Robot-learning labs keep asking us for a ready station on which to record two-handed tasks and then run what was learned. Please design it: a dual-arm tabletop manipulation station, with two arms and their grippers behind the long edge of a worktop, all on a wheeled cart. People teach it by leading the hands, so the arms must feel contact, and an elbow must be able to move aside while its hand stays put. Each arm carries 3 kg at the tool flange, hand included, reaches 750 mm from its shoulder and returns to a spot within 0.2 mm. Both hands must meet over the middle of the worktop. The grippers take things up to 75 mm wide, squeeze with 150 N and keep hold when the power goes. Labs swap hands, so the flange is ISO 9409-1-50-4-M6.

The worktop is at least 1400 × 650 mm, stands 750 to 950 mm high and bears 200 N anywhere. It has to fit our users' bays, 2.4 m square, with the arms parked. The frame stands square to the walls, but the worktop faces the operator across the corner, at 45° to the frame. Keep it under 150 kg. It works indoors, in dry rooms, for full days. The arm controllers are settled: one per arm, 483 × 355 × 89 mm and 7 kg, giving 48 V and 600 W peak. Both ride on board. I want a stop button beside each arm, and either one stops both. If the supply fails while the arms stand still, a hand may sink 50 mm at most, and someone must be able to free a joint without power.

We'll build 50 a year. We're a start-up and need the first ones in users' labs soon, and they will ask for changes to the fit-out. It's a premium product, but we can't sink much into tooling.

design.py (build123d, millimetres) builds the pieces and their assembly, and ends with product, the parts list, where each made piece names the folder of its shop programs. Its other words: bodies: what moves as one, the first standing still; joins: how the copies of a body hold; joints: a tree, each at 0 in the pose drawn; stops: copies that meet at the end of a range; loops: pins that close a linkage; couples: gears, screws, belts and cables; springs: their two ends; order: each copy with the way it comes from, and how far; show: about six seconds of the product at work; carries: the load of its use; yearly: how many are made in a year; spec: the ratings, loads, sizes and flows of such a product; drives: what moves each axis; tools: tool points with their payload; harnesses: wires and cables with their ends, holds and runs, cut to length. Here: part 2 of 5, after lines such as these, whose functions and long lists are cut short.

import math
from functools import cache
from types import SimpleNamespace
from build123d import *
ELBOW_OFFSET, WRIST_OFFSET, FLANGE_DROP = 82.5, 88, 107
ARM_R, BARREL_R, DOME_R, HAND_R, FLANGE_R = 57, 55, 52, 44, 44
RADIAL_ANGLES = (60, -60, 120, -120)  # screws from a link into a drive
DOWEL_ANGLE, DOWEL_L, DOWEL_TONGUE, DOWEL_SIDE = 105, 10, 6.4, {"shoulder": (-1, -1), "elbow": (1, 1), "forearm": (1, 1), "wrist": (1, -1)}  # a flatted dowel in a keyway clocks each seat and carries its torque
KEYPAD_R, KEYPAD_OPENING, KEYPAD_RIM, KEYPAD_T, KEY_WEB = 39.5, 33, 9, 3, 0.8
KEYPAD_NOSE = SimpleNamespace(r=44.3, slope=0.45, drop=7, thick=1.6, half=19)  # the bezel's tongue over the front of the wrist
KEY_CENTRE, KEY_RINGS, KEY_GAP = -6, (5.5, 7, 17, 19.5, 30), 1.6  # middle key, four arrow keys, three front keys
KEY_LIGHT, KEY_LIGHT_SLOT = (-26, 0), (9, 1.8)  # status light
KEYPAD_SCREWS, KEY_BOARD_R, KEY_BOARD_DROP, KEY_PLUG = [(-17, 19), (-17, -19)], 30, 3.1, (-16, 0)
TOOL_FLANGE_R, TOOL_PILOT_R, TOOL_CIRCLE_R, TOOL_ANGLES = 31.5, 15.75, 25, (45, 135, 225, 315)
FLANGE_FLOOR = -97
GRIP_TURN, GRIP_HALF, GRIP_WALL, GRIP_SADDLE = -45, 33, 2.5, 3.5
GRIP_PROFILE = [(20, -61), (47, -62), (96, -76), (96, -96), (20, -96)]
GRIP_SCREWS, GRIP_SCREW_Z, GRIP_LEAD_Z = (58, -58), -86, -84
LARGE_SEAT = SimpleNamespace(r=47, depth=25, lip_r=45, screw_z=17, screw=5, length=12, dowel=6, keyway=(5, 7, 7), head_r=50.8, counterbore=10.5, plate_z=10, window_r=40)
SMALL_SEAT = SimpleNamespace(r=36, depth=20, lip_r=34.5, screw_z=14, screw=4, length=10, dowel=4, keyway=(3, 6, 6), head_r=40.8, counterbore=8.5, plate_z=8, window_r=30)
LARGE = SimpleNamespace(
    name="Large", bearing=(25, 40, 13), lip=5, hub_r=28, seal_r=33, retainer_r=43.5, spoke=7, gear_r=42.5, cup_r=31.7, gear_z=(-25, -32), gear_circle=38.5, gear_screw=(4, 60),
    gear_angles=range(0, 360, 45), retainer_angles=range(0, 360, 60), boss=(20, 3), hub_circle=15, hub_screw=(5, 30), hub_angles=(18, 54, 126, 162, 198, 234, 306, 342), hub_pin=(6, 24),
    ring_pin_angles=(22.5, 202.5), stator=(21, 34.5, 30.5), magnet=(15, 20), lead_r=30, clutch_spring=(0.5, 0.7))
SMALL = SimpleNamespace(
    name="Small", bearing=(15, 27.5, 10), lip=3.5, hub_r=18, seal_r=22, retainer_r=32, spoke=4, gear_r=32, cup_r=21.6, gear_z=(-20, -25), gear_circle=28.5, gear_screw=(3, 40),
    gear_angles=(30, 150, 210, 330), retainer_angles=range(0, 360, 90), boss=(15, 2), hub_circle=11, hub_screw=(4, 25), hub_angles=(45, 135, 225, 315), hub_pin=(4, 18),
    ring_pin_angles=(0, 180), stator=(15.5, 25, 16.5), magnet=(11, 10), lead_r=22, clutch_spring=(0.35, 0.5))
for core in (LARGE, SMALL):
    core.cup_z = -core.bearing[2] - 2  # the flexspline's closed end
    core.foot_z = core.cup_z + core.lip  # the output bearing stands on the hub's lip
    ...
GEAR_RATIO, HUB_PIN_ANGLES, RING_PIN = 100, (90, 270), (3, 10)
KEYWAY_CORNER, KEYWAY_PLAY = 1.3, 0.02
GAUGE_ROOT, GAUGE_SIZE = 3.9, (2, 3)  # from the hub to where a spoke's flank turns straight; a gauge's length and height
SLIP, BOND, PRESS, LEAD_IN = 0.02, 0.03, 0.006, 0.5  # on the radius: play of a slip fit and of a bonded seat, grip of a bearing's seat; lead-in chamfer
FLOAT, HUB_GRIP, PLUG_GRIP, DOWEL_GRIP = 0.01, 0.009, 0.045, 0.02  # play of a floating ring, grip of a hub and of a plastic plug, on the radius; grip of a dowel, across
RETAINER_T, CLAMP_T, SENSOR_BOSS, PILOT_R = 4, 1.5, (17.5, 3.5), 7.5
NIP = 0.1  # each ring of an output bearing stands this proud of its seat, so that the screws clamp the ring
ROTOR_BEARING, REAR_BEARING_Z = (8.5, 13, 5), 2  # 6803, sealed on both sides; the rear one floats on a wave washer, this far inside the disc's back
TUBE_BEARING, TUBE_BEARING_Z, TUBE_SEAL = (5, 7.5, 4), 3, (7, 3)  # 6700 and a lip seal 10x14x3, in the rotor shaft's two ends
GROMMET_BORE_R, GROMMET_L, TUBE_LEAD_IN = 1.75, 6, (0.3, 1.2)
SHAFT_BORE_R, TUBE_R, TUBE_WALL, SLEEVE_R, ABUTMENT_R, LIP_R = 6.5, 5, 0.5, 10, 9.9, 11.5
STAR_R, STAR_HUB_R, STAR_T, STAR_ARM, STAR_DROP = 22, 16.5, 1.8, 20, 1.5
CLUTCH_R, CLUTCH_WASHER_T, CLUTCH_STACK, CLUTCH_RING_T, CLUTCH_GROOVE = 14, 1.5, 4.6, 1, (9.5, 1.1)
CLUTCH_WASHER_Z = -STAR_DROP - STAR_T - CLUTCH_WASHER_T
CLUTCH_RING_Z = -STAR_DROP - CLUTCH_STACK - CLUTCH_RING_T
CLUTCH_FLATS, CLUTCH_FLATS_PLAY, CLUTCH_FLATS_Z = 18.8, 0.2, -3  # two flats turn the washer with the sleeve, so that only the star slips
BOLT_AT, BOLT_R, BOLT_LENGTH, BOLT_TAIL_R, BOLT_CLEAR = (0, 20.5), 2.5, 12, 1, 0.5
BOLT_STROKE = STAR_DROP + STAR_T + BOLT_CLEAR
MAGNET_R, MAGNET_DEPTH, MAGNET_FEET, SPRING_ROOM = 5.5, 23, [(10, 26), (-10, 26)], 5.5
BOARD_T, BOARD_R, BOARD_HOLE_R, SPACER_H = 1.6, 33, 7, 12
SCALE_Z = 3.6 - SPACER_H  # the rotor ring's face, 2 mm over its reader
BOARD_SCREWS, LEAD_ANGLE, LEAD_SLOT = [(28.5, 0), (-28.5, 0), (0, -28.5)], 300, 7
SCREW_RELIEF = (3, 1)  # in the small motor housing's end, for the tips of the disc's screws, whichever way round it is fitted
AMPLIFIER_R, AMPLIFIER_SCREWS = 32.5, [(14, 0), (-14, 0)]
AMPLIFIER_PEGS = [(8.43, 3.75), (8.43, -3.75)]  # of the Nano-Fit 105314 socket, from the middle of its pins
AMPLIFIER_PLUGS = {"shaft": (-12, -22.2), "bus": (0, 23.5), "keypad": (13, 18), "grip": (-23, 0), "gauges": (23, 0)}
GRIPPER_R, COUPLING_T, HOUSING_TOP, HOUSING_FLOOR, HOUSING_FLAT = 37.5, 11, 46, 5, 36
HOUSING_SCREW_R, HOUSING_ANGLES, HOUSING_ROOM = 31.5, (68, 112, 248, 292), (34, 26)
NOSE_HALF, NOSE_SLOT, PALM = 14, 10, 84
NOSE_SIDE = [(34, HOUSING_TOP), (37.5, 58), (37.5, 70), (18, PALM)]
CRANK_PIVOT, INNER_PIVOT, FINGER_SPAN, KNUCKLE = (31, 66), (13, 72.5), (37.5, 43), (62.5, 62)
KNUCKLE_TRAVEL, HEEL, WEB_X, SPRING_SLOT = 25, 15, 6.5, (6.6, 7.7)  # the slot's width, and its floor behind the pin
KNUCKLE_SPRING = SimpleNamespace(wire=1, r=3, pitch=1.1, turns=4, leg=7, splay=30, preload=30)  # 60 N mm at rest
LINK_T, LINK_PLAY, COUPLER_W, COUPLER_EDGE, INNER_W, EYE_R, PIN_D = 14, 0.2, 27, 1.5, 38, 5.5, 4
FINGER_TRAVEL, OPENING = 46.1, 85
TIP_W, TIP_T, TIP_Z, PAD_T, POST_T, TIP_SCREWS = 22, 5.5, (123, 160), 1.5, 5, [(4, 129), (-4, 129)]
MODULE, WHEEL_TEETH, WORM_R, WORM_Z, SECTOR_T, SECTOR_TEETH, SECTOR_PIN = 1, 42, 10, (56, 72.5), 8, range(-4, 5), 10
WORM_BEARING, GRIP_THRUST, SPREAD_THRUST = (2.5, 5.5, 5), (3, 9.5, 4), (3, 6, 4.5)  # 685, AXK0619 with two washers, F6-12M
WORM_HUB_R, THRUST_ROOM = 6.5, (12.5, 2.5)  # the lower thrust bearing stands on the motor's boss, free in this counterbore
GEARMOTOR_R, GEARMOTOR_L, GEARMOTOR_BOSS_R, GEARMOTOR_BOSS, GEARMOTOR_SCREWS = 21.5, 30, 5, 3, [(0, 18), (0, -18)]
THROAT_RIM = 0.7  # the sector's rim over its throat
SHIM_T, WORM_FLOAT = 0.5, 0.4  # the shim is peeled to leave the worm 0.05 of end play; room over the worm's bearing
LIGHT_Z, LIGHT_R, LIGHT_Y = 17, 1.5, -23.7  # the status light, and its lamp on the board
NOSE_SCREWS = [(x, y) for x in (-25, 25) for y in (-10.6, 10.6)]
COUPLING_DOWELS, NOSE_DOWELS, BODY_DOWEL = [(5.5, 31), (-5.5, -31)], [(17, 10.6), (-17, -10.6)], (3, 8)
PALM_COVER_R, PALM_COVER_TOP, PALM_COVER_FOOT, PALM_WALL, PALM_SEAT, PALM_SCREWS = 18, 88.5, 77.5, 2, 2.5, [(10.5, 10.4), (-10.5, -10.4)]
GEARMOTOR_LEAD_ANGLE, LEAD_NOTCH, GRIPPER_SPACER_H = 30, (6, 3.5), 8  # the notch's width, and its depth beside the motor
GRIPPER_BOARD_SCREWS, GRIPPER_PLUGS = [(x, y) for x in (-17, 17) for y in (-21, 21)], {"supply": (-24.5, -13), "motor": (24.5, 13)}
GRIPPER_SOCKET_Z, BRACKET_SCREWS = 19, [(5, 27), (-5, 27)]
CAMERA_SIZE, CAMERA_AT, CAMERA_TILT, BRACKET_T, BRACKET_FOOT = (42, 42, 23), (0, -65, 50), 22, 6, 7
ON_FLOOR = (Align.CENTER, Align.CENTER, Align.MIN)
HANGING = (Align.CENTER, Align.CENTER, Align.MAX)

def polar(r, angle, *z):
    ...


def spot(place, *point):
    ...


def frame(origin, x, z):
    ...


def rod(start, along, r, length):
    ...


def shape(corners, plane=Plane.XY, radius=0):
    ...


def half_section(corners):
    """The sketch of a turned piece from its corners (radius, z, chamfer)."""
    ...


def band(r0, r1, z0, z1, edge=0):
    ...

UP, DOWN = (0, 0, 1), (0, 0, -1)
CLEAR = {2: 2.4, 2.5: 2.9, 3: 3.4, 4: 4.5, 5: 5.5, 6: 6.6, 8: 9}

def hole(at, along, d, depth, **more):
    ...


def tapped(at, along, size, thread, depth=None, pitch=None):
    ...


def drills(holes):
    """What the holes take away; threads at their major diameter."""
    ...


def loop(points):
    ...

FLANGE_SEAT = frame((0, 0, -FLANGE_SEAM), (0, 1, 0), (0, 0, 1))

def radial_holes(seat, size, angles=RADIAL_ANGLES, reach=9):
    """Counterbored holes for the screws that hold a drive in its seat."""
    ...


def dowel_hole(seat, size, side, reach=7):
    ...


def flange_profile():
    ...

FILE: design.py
def flange_holes():
    radial = lambda angle, z: (polar(FLANGE_R, GRIP_TURN + angle, z), polar(-1, GRIP_TURN + angle, 0))
    return (radial_holes(FLANGE_SEAT, SMALL_SEAT, reach=4) + [dowel_hole(FLANGE_SEAT, SMALL_SEAT, -1, 4)] + [tapped(*radial(a, GRIP_SCREW_Z), 3, 11) for a in GRIP_SCREWS] + [hole(*radial(0, GRIP_LEAD_Z), 9, 11)]
            + [tapped(polar(TOOL_CIRCLE_R, a, -FLANGE_DROP), UP, 6, 13.5) for a in TOOL_ANGLES] + [hole((TOOL_CIRCLE_R, 0, -FLANGE_DROP), UP, 6, 6, ream=True)])


def make_flange_body():
    with BuildPart() as body:
        revolve(half_section(flange_profile()), Axis.Z)
        add(drills(flange_holes()), mode=Mode.SUBTRACT)
    return body.part


GRIP_SLOPE = Vector(GRIP_PROFILE[2][0] - GRIP_PROFILE[1][0], 0, GRIP_PROFILE[2][1] - GRIP_PROFILE[1][1])
GRIP_BUTTONS = [frame(Vector(GRIP_PROFILE[1][0], 0, GRIP_PROFILE[1][1]) + GRIP_SLOPE * 0.36, (0, 1, 0), (-GRIP_SLOPE.Z, 0, GRIP_SLOPE.X)),
                *(frame((75, side * GRIP_HALF, -83.5), (1, 0, -0.12), (0, side, 0)) for side in (1, -1))]


def make_guiding_grip():
    with BuildPart() as grip:
        extrude(shape(GRIP_PROFILE, Plane.XZ, 7), amount=GRIP_HALF, both=True)
        fillet([e for f in grip.faces().filter_by(Axis.Y) for e in f.edges()], 3)
        with BuildSketch(Plane.XZ.rotated((0, 0, -66))):  # saddle on the flange body
            add(shape(band(FLANGE_R - 1, FLANGE_R + GRIP_SADDLE, FLANGE_FLOOR, -60, 1)))
        revolve(axis=Axis.Z, revolution_arc=132)
        room = [(10, -65), (46, -65), (93, -78.5), (93, -93.5), (10, -93.5)]
        extrude(shape(room, Plane.XZ, 4), amount=GRIP_HALF - GRIP_WALL, both=True, mode=Mode.SUBTRACT)
        Cylinder(FLANGE_R, 300, mode=Mode.SUBTRACT)
        add([rod((0, 0, GRIP_SCREW_Z), polar(1, a, 0), CLEAR[3] / 2, 50) for a in GRIP_SCREWS], mode=Mode.SUBTRACT)
        add([rod(polar(FLANGE_R + 2.5, a, GRIP_SCREW_Z), polar(1, a, 0), 3.1, 5) for a in GRIP_SCREWS], mode=Mode.SUBTRACT)
        with Locations(*GRIP_BUTTONS):
            Cylinder(4.1, 10, mode=Mode.SUBTRACT)
    return grip.part


def grip_button(length, rear, front):
    with BuildPart() as button:
        extrude(shape([(-length / 2, -rear / 2), (length / 2, -front / 2), (length / 2, front / 2), (-length / 2, rear / 2)], radius=0.3 * rear), amount=1.5)
        fillet(button.edges().group_by(Axis.Z)[-1], 0.6)
        Cylinder(4, 6, align=HANGING)
    return button.part


def key_shapes(grow):
    with BuildSketch() as keys:
        middle, *rings = KEY_RINGS
        for inner, outer, angles, span in ((*rings[:2], (0, 90, 180, 270), 90), (*rings[2:], (-50, 0, 50), 50)):
            with BuildSketch(mode=Mode.PRIVATE) as key:
                Circle(outer + grow)
                Circle(inner - grow, mode=Mode.SUBTRACT)
                apex = (KEY_GAP / 2 - grow) / polar(1, span / 2)[1]
                Polygon((apex, 0), *[(apex + x, y) for x, y in (polar(60, -span / 2), polar(60, span / 2))], align=None, mode=Mode.INTERSECT)
            add([Pos(KEY_CENTRE, 0) * Rot(0, 0, a) * key.sketch for a in angles])
        with Locations((KEY_CENTRE, 0)):
            Circle(middle + grow)
    return keys.sketch


def keypad_nose():
    r, slope, drop, thick, half = vars(KEYPAD_NOSE).values()
    foot = r + slope * drop
    with BuildPart() as nose:
        revolve(half_section([(KEYPAD_OPENING, 0), (r, 0), (foot, -drop), (foot + thick, -drop), (r + thick - slope * KEYPAD_T, KEYPAD_T, 1.8), (KEYPAD_OPENING, KEYPAD_T)]), Axis.Z)
        with BuildSketch(Plane.YZ):
            with Locations((0, KEYPAD_T + 1)):
                Ellipse(half, KEYPAD_T + drop)
        extrude(amount=2 * r, mode=Mode.INTERSECT)
        extrude(shape([polar(KEYPAD_R, -50), polar(r - 1, -26), polar(r - 1, 26), polar(KEYPAD_R, 50)]), amount=KEYPAD_T, taper=20)
    return nose.part


def make_keypad_bezel():
    wall, nose = KEYPAD_OPENING - 0.2, keypad_nose()
    with BuildPart() as bezel:
        revolve(half_section([(0, 0), (wall - 1.4, 0), (wall - 1.4, -1.5), (wall, -1.5), (wall, 0), (KEYPAD_R, 0), (KEYPAD_R, KEYPAD_T, 1.8), (0, KEYPAD_T)]), Axis.Z)
        add(nose)
        catch, barb = -KEYPAD_RIM - 0.3, KEYPAD_OPENING + 0.8  # with the wrist cover off, a finger presses the barbs back
        clip = [(wall - 1.4, -1.5), (wall, -1.5), (wall, catch), (barb, catch), (barb, catch - 0.5), (wall - 0.4, catch - 3), (wall - 1.4, catch - 3)]
        for angle in (80, 260):
            add(Rot(0, 0, angle) * Solid.revolve(half_section(clip).face(), 20, Axis.Z))
        extrude(key_shapes(0.25), amount=KEYPAD_T, mode=Mode.SUBTRACT)
        with BuildSketch():  # the status light shines through the mat's web
            with Locations(KEY_LIGHT):
                SlotOverall(*KEY_LIGHT_SLOT, rotation=90)
        extrude(amount=KEYPAD_T, mode=Mode.SUBTRACT)
        with Locations(*[(*at, -KEY_BOARD_DROP) for at in KEYPAD_SCREWS]):
            Cylinder(2.6, KEY_BOARD_DROP, align=ON_FLOOR)
            Cylinder(0.85, KEY_BOARD_DROP + 1.8, align=ON_FLOOR, mode=Mode.SUBTRACT)
    return bezel.part


def make_key_mat():
    with BuildPart() as mat:
        Cylinder(KEY_BOARD_R, KEY_BOARD_DROP, align=HANGING)
        with Locations((0, 0, -KEY_WEB)):  # the rim is caught between bezel and board
            Cylinder(KEY_BOARD_R - 1.5, KEY_BOARD_DROP, align=HANGING, mode=Mode.SUBTRACT)
        extrude(key_shapes(0), amount=KEYPAD_T + 0.8, taper=2)
        with Locations(*KEYPAD_SCREWS):
            Hole(2.7)
    return mat.part


def make_key_board():
    with BuildPart() as board:
        Cylinder(KEY_BOARD_R, BOARD_T, align=ON_FLOOR)
        with Locations(*KEYPAD_SCREWS):
            Hole(1.2)
    return board.part


# ---------------------------------------------------------------- drives
def turned(profile, holes=()):
    with BuildPart() as piece:
        revolve(half_section(profile), Axis.Z)
        if holes:
            add(drills(holes), mode=Mode.SUBTRACT)
    return piece.part


def seat_threads(seat, z, thread, depth):
    return [tapped(polar(seat.r, a, z), polar(-1, a, 0), seat.screw, thread, depth) for a in RADIAL_ANGLES]


def keyway_places(seat, z):
    return [frame(polar(seat.r, a, z), UP, polar(-1, a, 0)) for a in (DOWEL_ANGLE, -DOWEL_ANGLE)]


def keyways(seat, z, beyond=0):
    """One on each side: a link takes the one that it covers. The dowel has at least 0.5 of room each way along the axis, so only the shoulder sets the drive's depth."""
    width, length, depth = seat.keyway
    with BuildPart() as ways:
        with BuildSketch(*map(Plane, keyway_places(seat, z))):
            RectangleRounded(length, width + KEYWAY_PLAY, KEYWAY_CORNER)
        extrude(amount=depth + beyond)
    return ways.part.solids()


def ring_pin_holes(core, along, depth):
    return [hole(polar(core.gear_circle, a, core.gear_z[0]), along, RING_PIN[0], depth) for a in core.ring_pin_angles]


def hub_pin_holes(core, z, along, depth):
    """Two spring pins carry the gear's momentary torque from the flexspline through the hub into the sensor: 6.1 kN each of 13 (small: 2.5 of 5.6)."""
    return [hole(polar(core.hub_circle, a, z), along, core.hub_pin[0], depth) for a in HUB_PIN_ANGLES]


def gear_housing(core, seat):
    """Profile and holes: the output bearing's seat above, the rigid ring's pilot below."""
    outer, (top, foot), r, face, collar = core.bearing[1], core.gear_z, seat.r - SLIP, core.top_z - NIP, core.retainer_r + 2.5
    profile = [(outer, face, LEAD_IN), (collar, face, 0.3), (collar, 0), (r, 0, 0.3), (r, -seat.depth, LEAD_IN), (core.gear_r + 2, -seat.depth), (core.gear_r + 2, foot - 3, LEAD_IN), (core.gear_r, foot - 3, LEAD_IN),
               (core.gear_r, top), (core.cup_r + 2, top), (core.cup_r + 2, core.foot_z), (outer, core.foot_z)]
    holes = [tapped(polar(core.retainer_r, a, face), DOWN, 3, 7) for a in core.retainer_angles]
    holes += [tapped(polar(core.gear_circle, a, top), UP, core.gear_screw[0], 12 if core is LARGE else 7, 14 if core is LARGE else 8) for a in core.gear_angles]
    return profile, holes + ring_pin_holes(core, UP, RING_PIN[1] / 2 + 1) + seat_threads(seat, -seat.screw_z, *((9.5, 11) if seat is LARGE_SEAT else (7, 9)))


def keyed_housing(core, seat):
    with BuildPart() as housing:
        add(turned(*gear_housing(core, seat)))
        add(keyways(seat, -seat.screw_z), mode=Mode.SUBTRACT)
    return housing.part


def retainer(core):
    return band(core.seal_r, core.retainer_r + 3, 0, RETAINER_T, 0.3), [hole(polar(core.retainer_r, a, RETAINER_T), DOWN, CLEAR[3], RETAINER_T) for a in core.retainer_angles]


def output_hub(core):
    """Its lip takes the screws' preload: 7 kN on each M5, 4 kN on each M4."""
    inner, top = core.bearing[0], core.top_z - 3 - NIP
    profile = [(SHAFT_BORE_R, top), (inner - 0.005, top, LEAD_IN), (inner - 0.005, core.foot_z, 0.4), (core.hub_r, core.foot_z), (core.hub_r, core.cup_z, 0.3), (PILOT_R - SLIP, core.cup_z),
               (PILOT_R - SLIP, core.cup_z - 1.5, 0.3), (SHAFT_BORE_R, core.cup_z - 1.5)]
    return profile, [hole(polar(core.hub_circle, a, top), DOWN, CLEAR[core.hub_screw[0]], top - core.cup_z) for a in core.hub_angles] + hub_pin_holes(core, top, DOWN, top - core.cup_z)


def sensor_blank(core, seat):
    inner, (boss_r, boss_h), r, bore = core.bearing[0] - SLIP, SENSOR_BOSS, seat.r - SLIP, TUBE_R + BOND
    top, foot, rim = seat.depth + boss_h, core.top_z - 3, seat.r - seat.window_r
    profile = [(bore, foot, LEAD_IN), (inner, foot, LEAD_IN), (inner, core.top_z), (core.hub_r, core.top_z, LEAD_IN), (core.hub_r, seat.plate_z), (r, seat.plate_z, LEAD_IN), (r, seat.depth, LEAD_IN),
               (boss_r, seat.depth), (boss_r, top, 0.3), (bore, top, LEAD_IN)]
    holes = [tapped(polar(core.hub_circle, a, foot), UP, core.hub_screw[0], 12.5) for a in core.hub_angles] + [tapped((*at, top), DOWN, 2.5, 5.5) for at in AMPLIFIER_SCREWS]
    return profile, holes + hub_pin_holes(core, foot, UP, 7) + seat_threads(seat, seat.screw_z, rim + 2, rim + 3.5)


def torque_sensor(core, seat):
    with BuildPart() as sensor:
        add(turned(*sensor_blank(core, seat)))
        with BuildSketch(Plane.XY.offset(seat.plate_z)) as windows:  # four windows leave four spokes
            Circle(seat.window_r)
            Circle(core.hub_r + 1, mode=Mode.SUBTRACT)
            for angle in (0, 90):
                Rectangle(2 * seat.r, core.spoke, rotation=angle, mode=Mode.SUBTRACT)
            fillet(windows.vertices(), 3.5)
        extrude(amount=seat.depth - seat.plate_z, mode=Mode.SUBTRACT)
        add(keyways(seat, seat.screw_z, beyond=0.5), mode=Mode.SUBTRACT)
    return sensor.part


def clamp_ring(core):
    with BuildPart() as ring:
        with BuildSketch():
            Circle(core.boss[0])
            Circle(SHAFT_BORE_R + 0.5, mode=Mode.SUBTRACT)
            with Locations(*[polar(core.hub_circle, a) for a in core.hub_angles]):
                Circle(CLEAR[core.hub_screw[0]] / 2, mode=Mode.SUBTRACT)
        extrude(amount=CLAMP_T)
    return ring.part


def motor_housing(core):
    """Its outside is the pilot in the gear housing, H7/g6, drawn at the middle of the fit."""
    face, r, seat = core.gear_z[1], core.gear_r - SLIP, ROTOR_BEARING[1] + FLOAT
    profile = [(core.cup_r + 1.5, face), (r, face, LEAD_IN), (r, core.end_z, 0.3), (core.stator[1] + BOND, core.end_z, LEAD_IN), (core.stator[1] + BOND, core.wall_z), (seat, core.wall_z, 0.3),
               (seat, face - 2.5), (LIP_R, face - 2.5), (LIP_R, face - 1.2), (core.cup_r + 1.5, face - 1.2)]
    holes = [hole(polar(core.gear_circle, a, face), DOWN, CLEAR[core.gear_screw[0]], face - core.end_z) for a in core.gear_angles]
    tips = {(side * x, side * y) for x, y in BOARD_SCREWS + MAGNET_FEET for side in (1, -1) if math.hypot(x, y) > core.stator[1]}
    return profile, holes + [hole((*at, core.end_z), UP, *SCREW_RELIEF) for at in sorted(tips)]


def disc_blank(core):
    spigot, boss, seat = core.end_z + 1.2, core.end_z + 2.8, ROTOR_BEARING[1] + FLOAT
    profile = [(seat, boss, 0.3), (15, boss, 0.3), (15, spigot), (core.stator[1] + 0.01, spigot, 0.3), (core.stator[1] + 0.01, core.end_z), (core.gear_r, core.end_z, 0.3), (core.gear_r, core.back_z, 0.3),
               (LIP_R, core.back_z), (LIP_R, core.back_z + 1), (seat, core.back_z + 1)]
    holes = [hole(polar(core.gear_circle, a, core.back_z), UP, CLEAR[core.gear_screw[0]], 4) for a in core.gear_angles]
    return profile, holes + [tapped((*at, core.back_z), UP, 2.5, 6.2) for at in BOARD_SCREWS + MAGNET_FEET]


def bearing_disc(core):
    with BuildPart() as disc:
        add(turned(*disc_blank(core)))
        with BuildSketch(Plane.XY.offset(core.back_z)):  # way for the motor's leads
            SlotCenterPoint(polar(core.gear_r, LEAD_ANGLE), polar(core.lead_r - 1, LEAD_ANGLE), LEAD_SLOT)
        extrude(amount=6, mode=Mode.SUBTRACT)
    return disc.part


def rotor_shaft(core):
    """Each journal takes a bearing and, against its inner ring, the wave generator or the star's sleeve, all pressed on. The magnet ring is bonded against its collar."""
    top, journal, body, tail = core.gear_z[0] - 0.7, ROTOR_BEARING[0] + PRESS, core.magnet[0] - BOND, core.back_z - 6
    front, rear, collar = core.gear_z[1] - 7.5, core.back_z + REAR_BEARING_Z + ROTOR_BEARING[2], magnet_foot(core)
    seal_floor, bearing_floor = top - TUBE_SEAL[1] - 0.5, core.back_z + TUBE_BEARING_Z + TUBE_BEARING[2]
    return [(SHAFT_BORE_R, seal_floor), (TUBE_SEAL[0], seal_floor), (TUBE_SEAL[0], top, 0.3), (journal, top, LEAD_IN), (journal, front), (ABUTMENT_R, front), (ABUTMENT_R, front - 0.7), (body, front - 0.7, 0.3),
            (body, collar), (body + 1, collar), (body + 1, rear + 0.7), (ABUTMENT_R, rear + 0.7), (ABUTMENT_R, rear), (journal, rear), (journal, tail, 0.3),
            (TUBE_BEARING[1] + FLOAT, tail, 0.3), (TUBE_BEARING[1] + FLOAT, bearing_floor), (SHAFT_BORE_R, bearing_floor)], []


def magnet_foot(core):
    return core.wall_z - (core.stator[2] + core.magnet[1]) / 2


def tube_ends(core):
    return core.back_z - SPACER_H - BOARD_T - 0.4, (LARGE_SEAT if core is LARGE else SMALL_SEAT).depth + SENSOR_BOSS[1]


def cable_tube(core):
    """Precision tube 10 g6. It brings the output's angle back to the board, and runs in a bearing beside its encoder ring. Its tapered end leads through the seal from the motor's side."""
    (start, end), (drop, run), bore = tube_ends(core), TUBE_LEAD_IN, TUBE_R - TUBE_WALL
    return turned([(bore, start), (TUBE_R, start), (TUBE_R, end - run), (TUBE_R - drop, end), (bore, end)])


def make_large_gear_housing():
    return keyed_housing(LARGE, LARGE_SEAT)


def make_forearm_gear_housing():
    return keyed_housing(SMALL, LARGE_SEAT)


def make_small_gear_housing():
    return keyed_housing(SMALL, SMALL_SEAT)


def make_large_torque_sensor():
    return torque_sensor(LARGE, LARGE_SEAT)


def make_forearm_torque_sensor():
    return torque_sensor(SMALL, LARGE_SEAT)


def make_small_torque_sensor():
    return torque_sensor(SMALL, SMALL_SEAT)


def make_large_retainer():
    return turned(*retainer(LARGE))


def make_small_retainer():
    return turned(*retainer(SMALL))


def make_large_output_hub():
    return turned(*output_hub(LARGE))


def make_small_output_hub():
    return turned(*output_hub(SMALL))


def make_large_clamp_ring():
    return clamp_ring(LARGE)


def make_small_clamp_ring():
    return clamp_ring(SMALL)


def make_large_motor_housing():
    return turned(*motor_housing(LARGE))


def make_small_motor_housing():
    return turned(*motor_housing(SMALL))


def make_large_bearing_disc():
    return bearing_disc(LARGE)


def make_small_bearing_disc():
    return bearing_disc(SMALL)


def make_large_rotor_shaft():
    return turned(*rotor_shaft(LARGE))


def make_small_rotor_shaft():
    return turned(*rotor_shaft(SMALL))


def make_large_cable_tube():
    return cable_tube(LARGE)


def make_small_cable_tube():
    return cable_tube(SMALL)


# Brake, encoders and board are the same in all drives; their z = 0 is the bearing disc's back.
def star_sleeve():
    bore, seat = ROTOR_BEARING[0] - HUB_GRIP, SLEEVE_R - 0.08
    return [(bore, REAR_BEARING_Z, 0.3), (ABUTMENT_R, REAR_BEARING_Z), (ABUTMENT_R, -0.5), (CLUTCH_R, -0.5), (CLUTCH_R, -STAR_DROP), (seat, -STAR_DROP), (seat, SCALE_Z, 0.3), (bore, SCALE_Z)], []


def make_star_sleeve():
    with BuildPart() as sleeve:
        add(turned(*star_sleeve()))
        revolve(half_section(band(CLUTCH_GROOVE[0], SLEEVE_R, CLUTCH_RING_Z, CLUTCH_RING_Z + CLUTCH_GROOVE[1])), Axis.Z, mode=Mode.SUBTRACT)
        with BuildSketch(Plane.XY.offset(SCALE_Z)):
            Circle(CLUTCH_R)
            Rectangle(2 * STAR_R, CLUTCH_FLATS, mode=Mode.SUBTRACT)
        extrude(amount=CLUTCH_FLATS_Z - SCALE_Z, mode=Mode.SUBTRACT)
    return sleeve.part


def make_clutch_washer():
    with BuildPart() as washer:
        Cylinder(CLUTCH_R, CLUTCH_WASHER_T, align=ON_FLOOR)
        with BuildSketch():
            Circle(SLEEVE_R + 0.1)
            Rectangle(2 * CLUTCH_R, CLUTCH_FLATS + CLUTCH_FLATS_PLAY, mode=Mode.INTERSECT)
        extrude(amount=CLUTCH_WASHER_T, mode=Mode.SUBTRACT)
    return washer.part


def wave_washer(r0, r1, low, high, thick):
    """Three waves, whose crests are drawn 0.15 into the two faces that they press on."""
    swing, middle = (high - low - thick) / 2 + 0.15, (low + high - thick) / 2
    rims = [loop([polar(r, a, middle + z + swing * polar(1, 3 * a)[0]) for a in range(0, 360, 15)]) for r, z in band(r0, r1, 0, thick)]
    return Solid(Shell([Face.make_surface_from_curves(a, b) for a, b in zip(rims, rims[1:] + rims[:1])])).fix()


def clutch_shim(core):
    return turned(band(SLEEVE_R + 0.05, CLUTCH_R, CLUTCH_RING_Z + CLUTCH_RING_T + core.clutch_spring[1], CLUTCH_WASHER_Z))


def clutch_spring(core):
    """Pressed by 70% of its cone, where its force changes by 4% at most over 0.05. Its rims are drawn 0.1 into the shim and the ring."""
    thick, height = core.clutch_spring
    bore, rim, low, high = SLEEVE_R + 0.1, CLUTCH_R - 0.15, -0.1, height + 0.1
    return turned([(bore, low), (rim, high - thick), (rim, high), (bore, low + thick)])


def make_clutch_ring():
    with BuildPart() as ring:
        revolve(half_section(band(CLUTCH_GROOVE[0], 12, 0, CLUTCH_RING_T)), Axis.Z, 345)
    return ring.part


def make_bearing_wave_washer():
    return wave_washer(LIP_R - 0.5, ROTOR_BEARING[1] - 0.25, 1, REAR_BEARING_Z, 0.3)


def make_tube_seal():
    r, high = TUBE_SEAL
    return turned([(r, 0, 0.3), (r, high), (r - 0.6, high), (r - 0.6, 0.9), (TUBE_R + 0.9, 0.9), (TUBE_R + 0.5, 2.6), (TUBE_R, 2.6), (TUBE_R, 2.1), (TUBE_R + 0.5, 0)])


def make_tube_bush():
    """It keeps the wires off the tube's edge."""
    seat = TUBE_R - TUBE_WALL + PLUG_GRIP
    return turned([(3.75, -1, 0.6), (TUBE_R, -1), (TUBE_R, 0), (seat, 0), (seat, 4, 0.3), (3.75, 4)])


def star_holes():
    """Two holes in each arm soften the bolt's first blow on the star; the clutch takes the rotor's and the arm's energy."""
    return [hole(polar(18, arm + side, STAR_T), DOWN, 1.2, STAR_T) for arm in range(0, 360, 60) for side in (-5, 5)]


def make_brake_star():
    with BuildPart() as star:
        with BuildSketch():
            Circle(STAR_R)
            gap = 60 - STAR_ARM - 2 * math.degrees((BOLT_AT[1] - STAR_HUB_R) / BOLT_AT[1])
            for angle in range(30, 360, 60):  # the gaps end in the arms' hollow flanks
                SlotArc(Edge.make_three_point_arc(*[polar(BOLT_AT[1], angle + k * gap / 2) for k in (-1, 0, 1)]), 2 * (BOLT_AT[1] - STAR_HUB_R), mode=Mode.SUBTRACT)
            Circle(SLEEVE_R, mode=Mode.SUBTRACT)
        extrude(amount=STAR_T)
        add(drills(star_holes()), mode=Mode.SUBTRACT)
    return star.part


def make_brake_bolt():
    neck = -MAGNET_DEPTH  # with the brake on, the tail's neck stands just outside the magnet, for the unlocking fork
    tail = [(BOLT_TAIL_R, -BOLT_LENGTH), (BOLT_TAIL_R, neck), (0.6, neck), (0.6, neck - 1.2), (BOLT_TAIL_R, neck - 1.2), (BOLT_TAIL_R, neck - 2), (0, neck - 2)]
    return turned([(0, 0), (BOLT_R - 0.03, 0, 0.4), (BOLT_R - 0.03, -BOLT_LENGTH, 0.2), *tail])


def make_brake_spring():
    return turned(band(1.25, 1.5, 0, SPRING_ROOM))


def make_brake_magnet():
    mouth, end = -BOLT_STROKE, -BOLT_STROKE - BOLT_LENGTH
    with BuildPart() as magnet:
        add(rod((*BOLT_AT, mouth), DOWN, MAGNET_R, MAGNET_DEPTH + mouth))
        with Locations((0, MAGNET_FEET[0][1], 0)):
            Box(9, 6, 9, align=HANGING)
        with BuildSketch():
            SlotCenterPoint((0, MAGNET_FEET[0][1]), MAGNET_FEET[0], 6)
        extrude(amount=-2.2)
        add([rod((*at, 0), DOWN, CLEAR[2.5] / 2, 3) for at in MAGNET_FEET] + [rod((*BOLT_AT, 0), DOWN, BOLT_R + 0.01, -end), rod((*BOLT_AT, end), DOWN, 1.7, SPRING_ROOM)], mode=Mode.SUBTRACT)
        add(rod((*BOLT_AT, 0), DOWN, BOLT_TAIL_R + 0.1, MAGNET_DEPTH), mode=Mode.SUBTRACT)
    return magnet.part


def make_drive_board():
    with BuildPart() as board:
        with BuildSketch():
            Circle(BOARD_R)
            Circle(BOARD_HOLE_R, mode=Mode.SUBTRACT)
            SlotCenterPoint((0, -BOARD_R), (0, -BOLT_AT[1]), 2 * MAGNET_R + 2, mode=Mode.SUBTRACT)
            SlotCenterPoint(polar(BOARD_R, -LEAD_ANGLE), polar(BOARD_R - 3.5, -LEAD_ANGLE), LEAD_SLOT, mode=Mode.SUBTRACT)
            with Locations(*[(x, -y) for x, y in BOARD_SCREWS]):
                Circle(1.35, mode=Mode.SUBTRACT)
        extrude(amount=BOARD_T)
    return board.part


def make_amplifier_board():
    with BuildPart() as board:
        with BuildSketch():
            Circle(AMPLIFIER_R)
            Circle(BOARD_HOLE_R, mode=Mode.SUBTRACT)
            with Locations(*AMPLIFIER_SCREWS):
                Circle(1.35, mode=Mode.SUBTRACT)
            with Locations(AMPLIFIER_PLUGS["shaft"]), Locations(*AMPLIFIER_PEGS):
                Circle(0.85, mode=Mode.SUBTRACT)
        extrude(amount=BOARD_T)
    return board.part

def gauge_foil(core, seat):
    """Eight bending gauges in two bridges on a flexible circuit, with a header that is soldered to the amplifier.
    Each grid lies along its spoke, at the root of a flank and at half its height, where tilt and thrust cause no lengthwise strain.
    A bridge takes both flanks of two opposite spokes. Full torque gives 0.33 mV/V (forearm 0.26, small 0.14)."""
    (length, high), flank, start, drop = GAUGE_SIZE, core.spoke / 2, core.hub_r + GAUGE_ROOT, (seat.depth - seat.plate_z) / 2
    with BuildPart() as foil:
        with BuildSketch():
            Circle(core.hub_r + 1)
            for angle in (0, 90):
                Rectangle(2 * (start + length), core.spoke, rotation=angle)
            Circle(SENSOR_BOSS[0] + 0.5, mode=Mode.SUBTRACT)
        extrude(amount=0.2)
        with PolarLocations(start + length / 2, 4), Locations((0, flank + 0.1), (0, -flank - 0.1)):
            with Locations((0, 0, 0.2)):  # leads
                Box(length / 2, 0.2, drop, align=HANGING)
            with Locations((0, 0, -drop)):  # grids
                Box(length, 0.2, high)
        with Locations(AMPLIFIER_PLUGS["gauges"]):
            Box(7.6, 2, SENSOR_BOSS[1], align=ON_FLOOR)
    return foil.part


def roller_ring(core, outer):
    r0, r1, width = core.bearing
    middle = (r0 + r1) / 2
    return turned(band(middle + 0.05, r1, -width, 0, 0.5) if outer else band(r0, middle - 0.05, -width, 0, 0.5))


def flexspline(core):
    (boss_r, boss_t), r, z, (top, foot) = core.boss, core.cup_r, core.cup_z, core.gear_z
    profile = [(PILOT_R, z, 0.4), (boss_r, z), (boss_r, z - 0.8), (r, z - 0.8, 0.5), (r, top), (r + 0.4, top), (r + 0.4, foot), (r - 0.5, foot), (r - 0.5, z - 1.3, 0.3), (boss_r, z - 1.3), (boss_r, z - boss_t), (PILOT_R, z - boss_t)]
    return turned(profile, [hole(polar(core.hub_circle, a, z), DOWN, CLEAR[core.hub_screw[0]], boss_t) for a in core.hub_angles] + hub_pin_holes(core, z, DOWN, boss_t))


def rigid_ring(core):
    top, foot = core.gear_z
    holes = [hole(polar(core.gear_circle, a, top), DOWN, CLEAR[core.gear_screw[0]], top - foot) for a in core.gear_angles]
    return turned(band(core.cup_r + 0.45, core.gear_r - 0.01, foot, top, 0.4), holes + ring_pin_holes(core, DOWN, top - foot))


def wave_generator(core):
    top, foot, r = core.gear_z[0] - 0.7, core.gear_z[1], core.cup_r - 0.55
    race = [(r - 1.5, top), (r - 1.5, top - 1), (r - 6, top - 1), (r - 6, top)]
    bore = ROTOR_BEARING[0] - HUB_GRIP
    return turned([(bore, top), (bore, foot - 2.5, 0.25), (ABUTMENT_R, foot - 2.5), (ABUTMENT_R, foot), (r, foot), (r, top, 0.4), *race])


def stator(core):
    r0, r1, length = core.stator
    return turned(band(r0, r1, core.wall_z - length, core.wall_z, 0.5))


def magnet_ring(core):
    return turned(band(core.magnet[0], core.stator[0] - 0.5, magnet_foot(core), magnet_foot(core) + core.magnet[1], 0.3))


def output_seal(core):
    # Drawn as fitted: the free lip is 1 smaller and the free rim 0.3 larger across
    lip = core.hub_r
    return turned([(core.seal_r, 0.3), (core.seal_r, RETAINER_T), (lip + 1, RETAINER_T), (lip, 1.6), (lip, 1), (lip + 0.8, 1), (lip + 1.8, 3), (core.seal_r - 1.2, 3), (core.seal_r - 1.2, 0.3)])


def ball_ring(sizes, outer):
    r0, r1, width = sizes
    race = r0 + 0.32 * (r1 - r0)
    return turned(band(race + 0.2, r1, 0, width, 0.2) if outer else band(r0, race, 0, width, 0.2))


def thrust_washer(sizes, turning):
    """Half of a thrust bearing: the washer on the shaft lies below, the one in the housing above."""
    r0, r1, height = sizes
    return turned(band(r0 + 0.01, r1 - 0.1, 0, height / 2, 0.2) if turning else band(r0 + 0.1, r1, height / 2, height, 0.2))


def make_cable_grommet():
    return turned(band(GROMMET_BORE_R, TUBE_R - TUBE_WALL, -GROMMET_L / 2, GROMMET_L / 2, LEAD_IN))


def make_rotor_encoder_ring():
    return turned(band(SLEEVE_R - 0.04, 14, SCALE_Z, CLUTCH_RING_Z, 0.2))


def make_output_encoder_ring():
    """Its hub stands against the tube's bearing, which sets its height over the reader."""
    bore, hub, face = TUBE_R + FLOAT, TUBE_R + 0.8, 1.5 - SPACER_H
    return turned([(bore, face), (8, face, 0.2), (8, face + 2.5, 0.2), (hub, face + 2.5), (hub, TUBE_BEARING_Z), (bore, TUBE_BEARING_Z)])


def board_spacer(height):
    with BuildPart() as spacer:
        with BuildSketch():
            RegularPolygon(2.25, 6, major_radius=False)
        extrude(amount=height)
        Cylinder(1.25, 3.8, align=HANGING)
        add(rod((0, 0, height), DOWN, 1.25, 6), mode=Mode.SUBTRACT)
    return spacer.part


# ---------------------------------------------------------------- standard parts
# ISO4762 screws are class 12.9 and ISO7380 class 10.9; in the arms and grippers they go in with medium threadlocker.
# Those in and through the links' covers have a dry nylon patch in its place, since the liquid cracks PC-ABS.
HEADS = {"ISO4762": {2: (3.8, 2, 1.5), 2.5: (4.5, 2.5, 2), 3: (5.5, 3, 2.5), 4: (7, 4, 3), 5: (8.5, 5, 4), 6: (10, 6, 5), 8: (13, 8, 6)},
         "ISO7380": {2.5: (4.7, 1.3, 1.5), 3: (5.7, 1.65, 2), 4: (7.6, 2.2, 2.5), 5: (9.5, 2.75, 3), 6: (10.5, 3.3, 4), 8: (14, 4.4, 5)},
         "TAPPING": {2.2: (4, 1.8, 1.2), 2.9: (5.6, 2.4, 1.6), 4.8: (9.1, 3.7, 3)}}  # across, high, key


def standard(name):
    kind, size = name.split()
    d, length = (float(v) for v in size.lstrip("M").split("x"))
    if kind == "ISO2338":
        return turned([(0, 0), (d / 2, 0, 0.3), (d / 2, length, 0.3), (0, length)])
    across, high, key = (d, 0, d / 2) if kind == "ISO4026" else HEADS[kind][d]
    head = {"ISO4026": [], "ISO4762": [(across / 2, 0), (across / 2, high, high / 10)]}.get(kind, [(across / 2, 0), (across / 2, 0.15 * high), (0.45 * across, 0.4 * high), (0.27 * across, high)])
    with BuildPart() as screw:
        tip = [(0.1 * d, -length), (d / 2, 0.8 * d - length)] if kind == "TAPPING" else [(d / 2, -length, 0.1 * d)]
        revolve(half_section([(0, -length), *tip, (d / 2, 0), *head, (0, high)]), Axis.Z)
        with BuildSketch(Plane.XY.offset(high)):
            RegularPolygon(key / 2, 6, major_radius=False)
        extrude(amount=-0.55 * (high or d), mode=Mode.SUBTRACT)
    return screw.part


def draw_dowel(seat):
    """A dowel with two flats for the drive's keyway, and a thread in its outer end, by which it is drawn for service."""
    d, width = seat.dowel, seat.keyway[0]
    with BuildPart() as dowel:
        revolve(half_section([(0, 0), (d / 2, 0, 0.5), (d / 2, DOWEL_L, 0.3), (d / 4, DOWEL_L), (d / 4, DOWEL_L - 3), (0, DOWEL_L - 3)]), Axis.Z)
        for side in (1, -1):
            flat = [(width / 2 - 0.3, 0), (width / 2, 0.6), (width / 2, DOWEL_TONGUE), (d, DOWEL_TONGUE), (d, 0)]
            extrude(shape([(side * y, z) for y, z in flat], Plane.YZ), amount=d, both=True, mode=Mode.SUBTRACT)
    return dowel.part


def spring_pin(d, length):
    # Drawn as fitted, with its slot shut: the free pin is 0.3 to 0.7 larger
    return turned([(0.3 * d, 0), (d / 2 + 0.02, 0, 0.3), (d / 2 + 0.02, length, 0.3), (0.3 * d, length)])


# ---------------------------------------------------------------- gripper
OUTER_PIN, INNER_PIN = ((x + FINGER_SPAN[0], z + FINGER_SPAN[1]) for x, z in (CRANK_PIVOT, INNER_PIVOT))
COUPLER_L, INNER_L = math.dist(KNUCKLE, OUTER_PIN), math.hypot(*FINGER_SPAN)
COUPLER = frame((KNUCKLE[0], 0, KNUCKLE[1]), (OUTER_PIN[1] - KNUCKLE[1], 0, KNUCKLE[0] - OUTER_PIN[0]), (OUTER_PIN[0] - KNUCKLE[0], 0, OUTER_PIN[1] - KNUCKLE[1]))
INNER_LINK = frame((INNER_PIVOT[0], 0, INNER_PIVOT[1]), (FINGER_SPAN[1], 0, -FINGER_SPAN[0]), (FINGER_SPAN[0], 0, FINGER_SPAN[1]))
SECTOR = frame((CRANK_PIVOT[0], 0, CRANK_PIVOT[1]), (-1, 0, 0), (0, 1, 0)) * Rot(0, 0, FINGER_TRAVEL / 2)
SECTOR_SPOT, COUPLER_LEAN = spot(SECTOR, -SECTOR_PIN, 0, 0)[::2], math.degrees(math.asin((OUTER_PIN[0] - KNUCKLE[0]) / COUPLER_L))
SPRING_WRAP = 360 * KNUCKLE_SPRING.turns + 180 - 2 * KNUCKLE_SPRING.splay + COUPLER_LEAN
TOOTH_ANGLE, WHEEL_R, WORM_LEAD, BACKLASH = 360 / WHEEL_TEETH, MODULE * WHEEL_TEETH / 2, math.pi * MODULE, 0.15
WORM_HELIX = math.degrees(math.atan(MODULE / 2 / WORM_R))
WORM_GROOVE_Z = CRANK_PIVOT[1] + math.radians(FINGER_TRAVEL / 2 + TOOTH_ANGLE / 4) * WHEEL_R
RUNNING, FORK, SET_SCREW_Z = PIN_D + 0.03, LINK_T + 2 * LINK_PLAY, 52.5
WORM_FOOT, NOSE_ROOF = HOUSING_TOP - HOUSING_FLOOR + GEARMOTOR_BOSS + SPREAD_THRUST[2], WORM_Z[1] + GRIP_THRUST[2] + SHIM_T
WORM_BEARING_Z = NOSE_ROOF + 0.5
CAMERA = Pos(*CAMERA_AT) * Rot(-CAMERA_TILT, 0, 0)
TIP_X = OPENING / 2 + PAD_T


def pin_holes(spots, width, d):
    return [hole((x, width / 2, z), (0, -1, 0), d, width, ream=True) for x, z in spots]


def dowel_holes(spots, z, along, tight):
    """The body's dowels are pressed into the lower part, and the upper one slips over them."""
    return [hole((*at, z), along, BODY_DOWEL[0] + (-DOWEL_GRIP if tight else SLIP), BODY_DOWEL[1] / 2 + 1, ream=True) for at in spots]


def coupling():
    top = COUPLING_T
    profile = [(11, -3), (TOOL_PILOT_R - SLIP, -3, LEAD_IN), (TOOL_PILOT_R - SLIP, 0), (GRIPPER_R, 0, LEAD_IN), (GRIPPER_R, top, LEAD_IN), (GEARMOTOR_R + 1.5, top), (GEARMOTOR_R + 1.5, top - 0.5), (11, top - 0.5)]
    holes = [h for a in TOOL_ANGLES for h in (hole(polar(TOOL_CIRCLE_R, a, top), DOWN, 11, top - 4.5, angle=180), hole(polar(TOOL_CIRCLE_R, a, top), DOWN, CLEAR[6], top))]
    holes += [tapped(polar(HOUSING_SCREW_R, a, top), DOWN, 4, top) for a in HOUSING_ANGLES] + dowel_holes(COUPLING_DOWELS, top, DOWN, True)
    return profile, holes + [hole((x, 0, 0), UP, 6.03, 6, ream=True) for x in (TOOL_CIRCLE_R, -TOOL_CIRCLE_R)]


def make_gripper_coupling():
    return turned(*coupling())


def housing_holes():
    top = HOUSING_TOP
    holes = [h for a in HOUSING_ANGLES for h in (hole(polar(HOUSING_SCREW_R, a, top), DOWN, 8, 4.5, angle=180), hole(polar(HOUSING_SCREW_R, a, top), DOWN, CLEAR[4], top - COUPLING_T))]
    holes += [hole((*at, top), DOWN, CLEAR[3], HOUSING_FLOOR) for at in NOSE_SCREWS + GEARMOTOR_SCREWS]
    holes += [hole((0, 0, top), DOWN, *THRUST_ROOM, angle=180), hole((0, 0, top), DOWN, 2 * GEARMOTOR_BOSS_R + SLIP, HOUSING_FLOOR, ream=True)]
    holes += dowel_holes(NOSE_DOWELS, top, DOWN, True) + dowel_holes(COUPLING_DOWELS, COUPLING_T, UP, False)
    holes += [tapped((*at, top), DOWN, 2.5, HOUSING_FLOOR) for at in GRIPPER_BOARD_SCREWS] + [hole((0, -HOUSING_FLAT, LIGHT_Z), (0, 1, 0), 2 * LIGHT_R, 11)]
    return holes + [tapped((x, -HOUSING_FLAT, z), (0, 1, 0), 3, 7.5, HOUSING_FLAT - HOUSING_ROOM[1]) for x, z in BRACKET_SCREWS] + [tapped((-GRIPPER_R, 0, GRIPPER_SOCKET_Z), (1, 0, 0), 8, 6, pitch=0.5)]


def make_gripper_housing():
    with BuildPart() as housing:
        with BuildSketch(Plane.XY.offset(COUPLING_T)):
            Circle(GRIPPER_R)
            Rectangle(100, 2 * HOUSING_FLAT, mode=Mode.INTERSECT)
        extrude(amount=HOUSING_TOP - COUPLING_T)
        with BuildSketch(Plane.XY.offset(COUPLING_T)) as room:
            Circle(HOUSING_ROOM[0])
            Rectangle(100, 2 * HOUSING_ROOM[1], mode=Mode.INTERSECT)
            fillet(room.vertices(), 8)
        extrude(amount=HOUSING_TOP - COUPLING_T - HOUSING_FLOOR, mode=Mode.SUBTRACT)
        add(drills(housing_holes()), mode=Mode.SUBTRACT)
    return housing.part


def nose_holes():
    holes = pin_holes([(side * x, z) for x, z in (CRANK_PIVOT, INNER_PIVOT) for side in (1, -1)], 2 * NOSE_HALF, PIN_D - 0.02) + dowel_holes(NOSE_DOWELS, HOUSING_TOP, UP, False)
    return holes + [tapped((*at, HOUSING_TOP), UP, 3, 8.5) for at in NOSE_SCREWS] + [tapped((*at, PALM), DOWN, 3, 6.5, 7.5) for at in PALM_SCREWS]


def make_gripper_nose():
    with BuildPart() as nose:
        with BuildSketch(Plane.XZ) as side:
            Polygon(*NOSE_SIDE, *[(-x, z) for x, z in NOSE_SIDE[::-1]], align=None)
            fillet(side.vertices().filter_by_position(Axis.Y, 50, 100), 6)
        extrude(amount=NOSE_HALF, both=True)
        with BuildSketch():
            with Locations((NOSE_SLOT + 25, 0), (-NOSE_SLOT - 25, 0)):
                RectangleRounded(50, FORK, 5.5)
        extrude(amount=PALM, mode=Mode.SUBTRACT)
        add([rod((0, 0, 0), UP, WORM_R + MODULE + 0.7, NOSE_ROOF), rod((0, 0, 0), UP, WORM_BEARING[1] + FLOAT, WORM_BEARING_Z + WORM_BEARING[2] + WORM_FLOAT)], mode=Mode.SUBTRACT)
        Box(40, FORK, NOSE_ROOF, align=ON_FLOOR, mode=Mode.SUBTRACT)
        add(drills(nose_holes()), mode=Mode.SUBTRACT)
    return nose.part


def make_palm_cover():
    """It closes the palm over the sectors' teeth. Its ends are round about the inner links' pivots, so that the gap to them never narrows."""
    x, z = INNER_PIVOT
    with BuildPart() as cover:
        with BuildSketch(Plane.XZ) as side:
            with Locations((0, z)):
                SlotCenterToCenter(2 * x, 2 * PALM_COVER_R)
                Rectangle(100, 2 * (PALM_COVER_TOP - z), mode=Mode.INTERSECT)
            fillet(side.vertices().filter_by(lambda v: abs(v.Y - z) > 1), 6)
        extrude(amount=NOSE_HALF, both=True)
        fillet([e for f in cover.faces().filter_by(Axis.Y) for e in f.edges()], 3)
        split(bisect_by=Plane.XY.offset(PALM_COVER_FOOT))
        half = [(a + 0.4, b) for a, b in NOSE_SIDE]
        extrude(shape(half + [(-a, b) for a, b in half[::-1]], Plane.XZ), amount=NOSE_HALF, both=True, mode=Mode.SUBTRACT)
        with BuildSketch(Plane.XZ):
            with Locations((0, z)):
                SlotCenterToCenter(2 * x, 2 * (PALM_COVER_R - PALM_WALL))
                Rectangle(100, 2 * (PALM_COVER_TOP - PALM_WALL - z), mode=Mode.INTERSECT)
                Rectangle(2 * NOSE_SLOT, 100, mode=Mode.SUBTRACT)
        extrude(amount=SECTOR_T / 2 + 1, both=True, mode=Mode.SUBTRACT)
        with BuildSketch(Plane.XY.offset(PALM + PALM_SEAT)):
            for a, b in PALM_SCREWS:
                SlotCenterPoint((a, 2 * b), (a, b), 6.4)
        extrude(amount=PALM_COVER_TOP - PALM, mode=Mode.SUBTRACT)
        add([rod((*at, PALM), UP, CLEAR[3] / 2, PALM_SEAT) for at in PALM_SCREWS], mode=Mode.SUBTRACT)
    return cover.part


def worm_blank():
    (start, end), tip, journal, neck, top = WORM_Z, WORM_R + MODULE, WORM_BEARING[0] + 0.004, GRIP_THRUST[0] - SLIP, WORM_BEARING_Z + WORM_BEARING[2] - 0.5
    stub, bottom = SPREAD_THRUST[0] - SLIP, WORM_FOOT - SPREAD_THRUST[2] + 0.5
    profile = [(0, top), (journal, top, 0.4), (journal, WORM_BEARING_Z), (neck, WORM_BEARING_Z), (neck, end), (tip, end), (tip, start), (WORM_HUB_R, start), (WORM_HUB_R, WORM_FOOT, 0.4),
               (stub, WORM_FOOT), (stub, bottom, 0.3), (2.01, bottom), (2.01, start + 1), (0, start + 1)]
    return profile, [tapped((WORM_HUB_R, 0, SET_SCREW_Z), (-1, 0, 0), 4, WORM_HUB_R + 0.2, WORM_HUB_R + 0.4)]


def make_worm():
    root, tip, flank = WORM_R - 1.25 * MODULE, WORM_R + 1.5 * MODULE, math.tan(math.radians(20))
    half = lambda r: WORM_LEAD / 4 + (r - WORM_R) * flank
    groove = Solid.sweep(half_section([(root, -half(root)), (tip, -half(tip)), (tip, half(tip)), (root, half(root))]).face(), Edge.make_helix(WORM_LEAD, WORM_LEAD, WORM_R), is_frenet=True)
    with BuildPart() as worm:
        add(turned(*worm_blank()))
        for turn in range(-7, 1):
            add(Pos(0, 0, WORM_GROOVE_Z + turn * WORM_LEAD) * groove, mode=Mode.SUBTRACT)
    return worm.part


def sector_holes():
    return [hole((x, 0, SECTOR_T / 2), DOWN, d, SECTOR_T, ream=True) for x, d in ((0, RUNNING), (-SECTOR_PIN, PIN_D - 0.02))]


def sector_blank():
    first, last = ((k + 0.25) * TOOTH_ANGLE for k in (SECTOR_TEETH[0] - 0.5, SECTOR_TEETH[-1] + 0.5))
    with BuildPart() as blank:
        with BuildSketch():
            Circle(WHEEL_R + MODULE + THROAT_RIM)
            Polygon((0, -4.5), polar(WHEEL_R - 3, first), polar(40, first), polar(40, last), polar(WHEEL_R - 3, last), (0, 4.5), align=None, mode=Mode.INTERSECT)
            SlotCenterPoint((-SECTOR_PIN / 2, 0), (0, 0), 9)
        extrude(amount=SECTOR_T / 2, both=True)
        Torus(WHEEL_R + MODULE + WORM_R, WORM_R, mode=Mode.SUBTRACT)
        add(drills(sector_holes()), mode=Mode.SUBTRACT)
    return blank.part


def throat(z):
    """How far the sector's teeth rise round the worm at z from their middle."""
    return WORM_R - math.sqrt(WORM_R ** 2 - z ** 2)


def make_worm_sector():
    """A throated worm wheel: its flanks wrap the worm and bear along a line."""
    pressure, involute = math.radians(20), lambda a: math.tan(a) - a

    def gap(z):
        width, twist = WORM_LEAD / 2 + BACKLASH - 2 * throat(z) * math.tan(pressure), math.degrees(z * math.tan(math.radians(WORM_HELIX)) / WHEEL_R)
        half = lambda r: math.degrees(width / 2 / WHEEL_R - involute(pressure) + involute(math.acos(WHEEL_R * math.cos(pressure) / r)))
        radii = [WHEEL_R + throat(z) + k * MODULE for k in (-1.25, -0.8, -0.2, 0.5, 1.2)]
        flanks = [Edge.make_spline([Vector(polar(r, twist + side * half(r), z)) for r in radii], parameters=[r - radii[0] for r in radii]) for side in (1, -1)]
        return Wire(flanks + [Edge.make_line(flanks[0] @ end, flanks[1] @ end) for end in (0, 1)])

    cutter = Solid.make_loft([gap(k * (SECTOR_T + 1) / 6) for k in range(-3, 4)])
    with BuildPart() as sector:
        add(sector_blank())
        add([Rot(0, 0, (k - 0.25) * TOOTH_ANGLE) * cutter for k in (*SECTOR_TEETH, SECTOR_TEETH[-1] + 1)], mode=Mode.SUBTRACT)
    return sector.part


def crank_holes():
    return pin_holes([CRANK_PIVOT, KNUCKLE], LINK_T, RUNNING) + pin_holes([SECTOR_SPOT], LINK_T, PIN_D - 0.02)


def middle_of(a, b):
    return ((a[0] + b[0]) / 2, (a[1] + b[1]) / 2)


def make_finger_crank():
    """The coupler's web rests on its heel while the pads are parallel, and meets its toe when the tip has curled in."""
    toe = [spot(COUPLER * Rot(0, KNUCKLE_TRAVEL, 0), WEB_X, 0, z)[::2] for z in (-5, -1)]
    heel = [spot(COUPLER, x, 0, z)[::2] for x, z in ((WEB_X, 5), (WEB_X, HEEL), (-EYE_R, HEEL))]
    with BuildPart() as crank:
        with BuildSketch(Plane.XZ) as side:
            with Locations(CRANK_PIVOT):
                Circle(EYE_R + 1)
            corners = [(CRANK_PIVOT[0] - 2, 60), (38, KNUCKLE[1] - EYE_R), *toe, *heel, (57.5, 68.5), (CRANK_PIVOT[0], 72.4)]
            Polygon(*corners, align=None)
            fillet(side.vertices().filter_by_position(Axis.X, 37, 80), 3.5)
        extrude(amount=LINK_T / 2, both=True)
        with BuildSketch():
            with Locations((SECTOR_SPOT[0] + 7 - 20, 0)):
                RectangleRounded(40, SECTOR_T + 0.1, 3.2)
            with Locations((KNUCKLE[0] - SPRING_SLOT[1] + 20, 0)):
                RectangleRounded(40, SPRING_SLOT[0], 3.2)
        extrude(amount=100, mode=Mode.SUBTRACT)
        add(drills(crank_holes()), mode=Mode.SUBTRACT)
    return crank.part


def knuckle_wire():
    """The spring's leg on the coupler, its coil round the pin, and its leg in the crank."""
    high = KNUCKLE_SPRING.pitch * SPRING_WRAP / 360
    coil = Edge.make_helix(KNUCKLE_SPRING.pitch, high, KNUCKLE_SPRING.r, (0, 0, -high / 2))
    return Edge.make_line(coil @ 0 - (0, KNUCKLE_SPRING.leg, 0), coil @ 0), coil, Edge.make_line(coil @ 1, coil @ 1 + polar(KNUCKLE_SPRING.leg, 90 + SPRING_WRAP, 0))


def make_knuckle_spring():
    path = knuckle_wire()
    with BuildPart() as spring:
        with BuildSketch(Plane(path[0] @ 0, z_dir=path[0] % 0)):
            Circle(KNUCKLE_SPRING.wire / 2)
        sweep(path=Wire(path))
    return spring.part


def coupler_holes():
    return pin_holes([(0, 0), (0, COUPLER_L)], COUPLER_W, PIN_D - 0.02)


def make_finger_coupler():
    with BuildPart() as coupler:
        extrude(shape(band(-EYE_R, 9, -7, COUPLER_L + 6), Plane.XZ, 4), amount=COUPLER_W / 2, both=True)
        fillet([e for f in coupler.faces().filter_by(Axis.Y) for e in f.edges()], COUPLER_EDGE)
        with BuildSketch(Plane.YZ.offset(WEB_X)):
            with Locations((0, HEEL + 3 - 20), (0, COUPLER_L - 10 + 20)):
                RectangleRounded(FORK, 40, 3.2)
        extrude(amount=-20, mode=Mode.SUBTRACT)
        add(drills(coupler_holes()), mode=Mode.SUBTRACT)
    return coupler.part


def inner_link_holes():
    return pin_holes([(0, 0)], INNER_W, RUNNING) + pin_holes([(0, INNER_L)], COUPLER_W, PIN_D - 0.02)


def make_inner_link():
    half = [(INNER_W / 2, -10), (INNER_W / 2, 22), (COUPLER_W / 2, 38), (COUPLER_W / 2, 70)]
    with BuildPart() as link:
        with BuildSketch(Plane.XZ):
            SlotCenterPoint((0, INNER_L / 2), (0, 0), 2 * EYE_R - 1)
        extrude(amount=INNER_W / 2, both=True)
        with BuildSketch(Plane.YZ):
            Polygon(*half, *[(-y, z) for y, z in half[::-1]], align=None)
            for width, z in ((2 * (NOSE_HALF + LINK_PLAY), PALM_COVER_R + 0.7 - 20), (FORK, INNER_L - 11.5 + 20)):
                with Locations((0, z)):
                    RectangleRounded(width, 40, 3.2, mode=Mode.SUBTRACT)
        extrude(amount=10, both=True, mode=Mode.INTERSECT)
        add(drills(inner_link_holes()), mode=Mode.SUBTRACT)
    return link.part


def tip_link_holes():
    return pin_holes([OUTER_PIN, INNER_PIN], LINK_T, RUNNING) + [hole((TIP_X + TIP_T, y, z), (1, 0, 0), CLEAR[3], POST_T) for y, z in TIP_SCREWS]


def make_tip_link():
    with BuildPart() as link:
        with BuildSketch(Plane.XZ) as side:
            SlotCenterPoint(middle_of(OUTER_PIN, INNER_PIN), OUTER_PIN, 2 * EYE_R - 1)
            add(shape(band(TIP_X + TIP_T, TIP_X + TIP_T + POST_T, INNER_PIN[1], TIP_SCREWS[0][1] + 5)))
            fillet([v for v in side.vertices() if min(abs(v.X - TIP_X - TIP_T - t) for t in (0, POST_T)) < 0.001 and v.Y < TIP_Z[0]], 2.2)
        extrude(amount=LINK_T / 2, both=True)
        add(drills(tip_link_holes()), mode=Mode.SUBTRACT)
    return link.part


def fingertip_holes():
    return [tapped((TIP_X + TIP_T, y, z), (-1, 0, 0), 3, TIP_T) for y, z in TIP_SCREWS]


def make_fingertip():
    with BuildPart() as tip:
        extrude(shape(band(-TIP_W / 2, TIP_W / 2, *TIP_Z), Plane.YZ.offset(TIP_X), 2), amount=TIP_T)
        add(drills(fingertip_holes()), mode=Mode.SUBTRACT)
    return tip.part


def make_finger_pad():
    with BuildPart() as pad:
        extrude(shape(band(-TIP_W / 2, TIP_W / 2, *TIP_Z), radius=2), amount=PAD_T)
    return pad.part


def make_tip_clamp():
    with BuildPart() as clamp:
        with BuildSketch():
            RectangleRounded(TIP_W - 3, 10, 1.5)
            with Locations(*[(y, 0) for y, _ in TIP_SCREWS]):
                Circle(CLEAR[3] / 2, mode=Mode.SUBTRACT)
        extrude(amount=3)
    return clamp.part


def make_gripper_board():
    with BuildPart() as board:
        with BuildSketch() as rim:
            Circle(HOUSING_ROOM[0] - 0.4)
            Rectangle(100, 2 * HOUSING_ROOM[1] - 0.8, mode=Mode.INTERSECT)
            fillet(rim.vertices(), 8)
            Circle(GEARMOTOR_R + 0.3, mode=Mode.SUBTRACT)
            with Locations(polar(GEARMOTOR_R, -GEARMOTOR_LEAD_ANGLE)):  # it passes over the motor's leads
                RectangleRounded(2 * LEAD_NOTCH[1], LEAD_NOTCH[0], 1, rotation=-GEARMOTOR_LEAD_ANGLE, mode=Mode.SUBTRACT)
            with Locations(*[(x, -y) for x, y in GRIPPER_BOARD_SCREWS]):
                Circle(1.35, mode=Mode.SUBTRACT)
        extrude(amount=BOARD_T)
    return board.part


def make_light_pipe():
    with BuildPart() as pipe:
        add(rod((0, -HOUSING_FLAT - 0.3, LIGHT_Z), (0, 1, 0), LIGHT_R + PLUG_GRIP / 2, 16))
        split(bisect_by=Plane((0, LIGHT_Y, LIGHT_Z), z_dir=(0, -1, 1)))  # this face turns the lamp's light outward
    return pipe.part


def make_worm_shim():
    return turned(band(WORM_BEARING[1], GRIP_THRUST[1], 0, SHIM_T))


def make_gearmotor():
    """A flat outrunner with a 35 x 5 stator, one planetary stage of 10 to 1, and its encoder and commutation under the back cap."""
    profile = [(0, -GEARMOTOR_L), (GEARMOTOR_R, -GEARMOTOR_L, 1), (GEARMOTOR_R, 0), (GEARMOTOR_BOSS_R, 0), (GEARMOTOR_BOSS_R, GEARMOTOR_BOSS), (2.02, GEARMOTOR_BOSS), (2.02, -6), (0, -6)]
    return turned(profile, [hole((*at, 0), DOWN, 3, 6) for at in GEARMOTOR_SCREWS])


def make_gearmotor_shaft():
    with BuildPart() as shaft:
        add(rod((0, 0, -6), UP, 2, 20))
        with Locations((2.5, 0, 8)):
            Box(2, 6, 10, align=ON_FLOOR, mode=Mode.SUBTRACT)
    return shaft.part
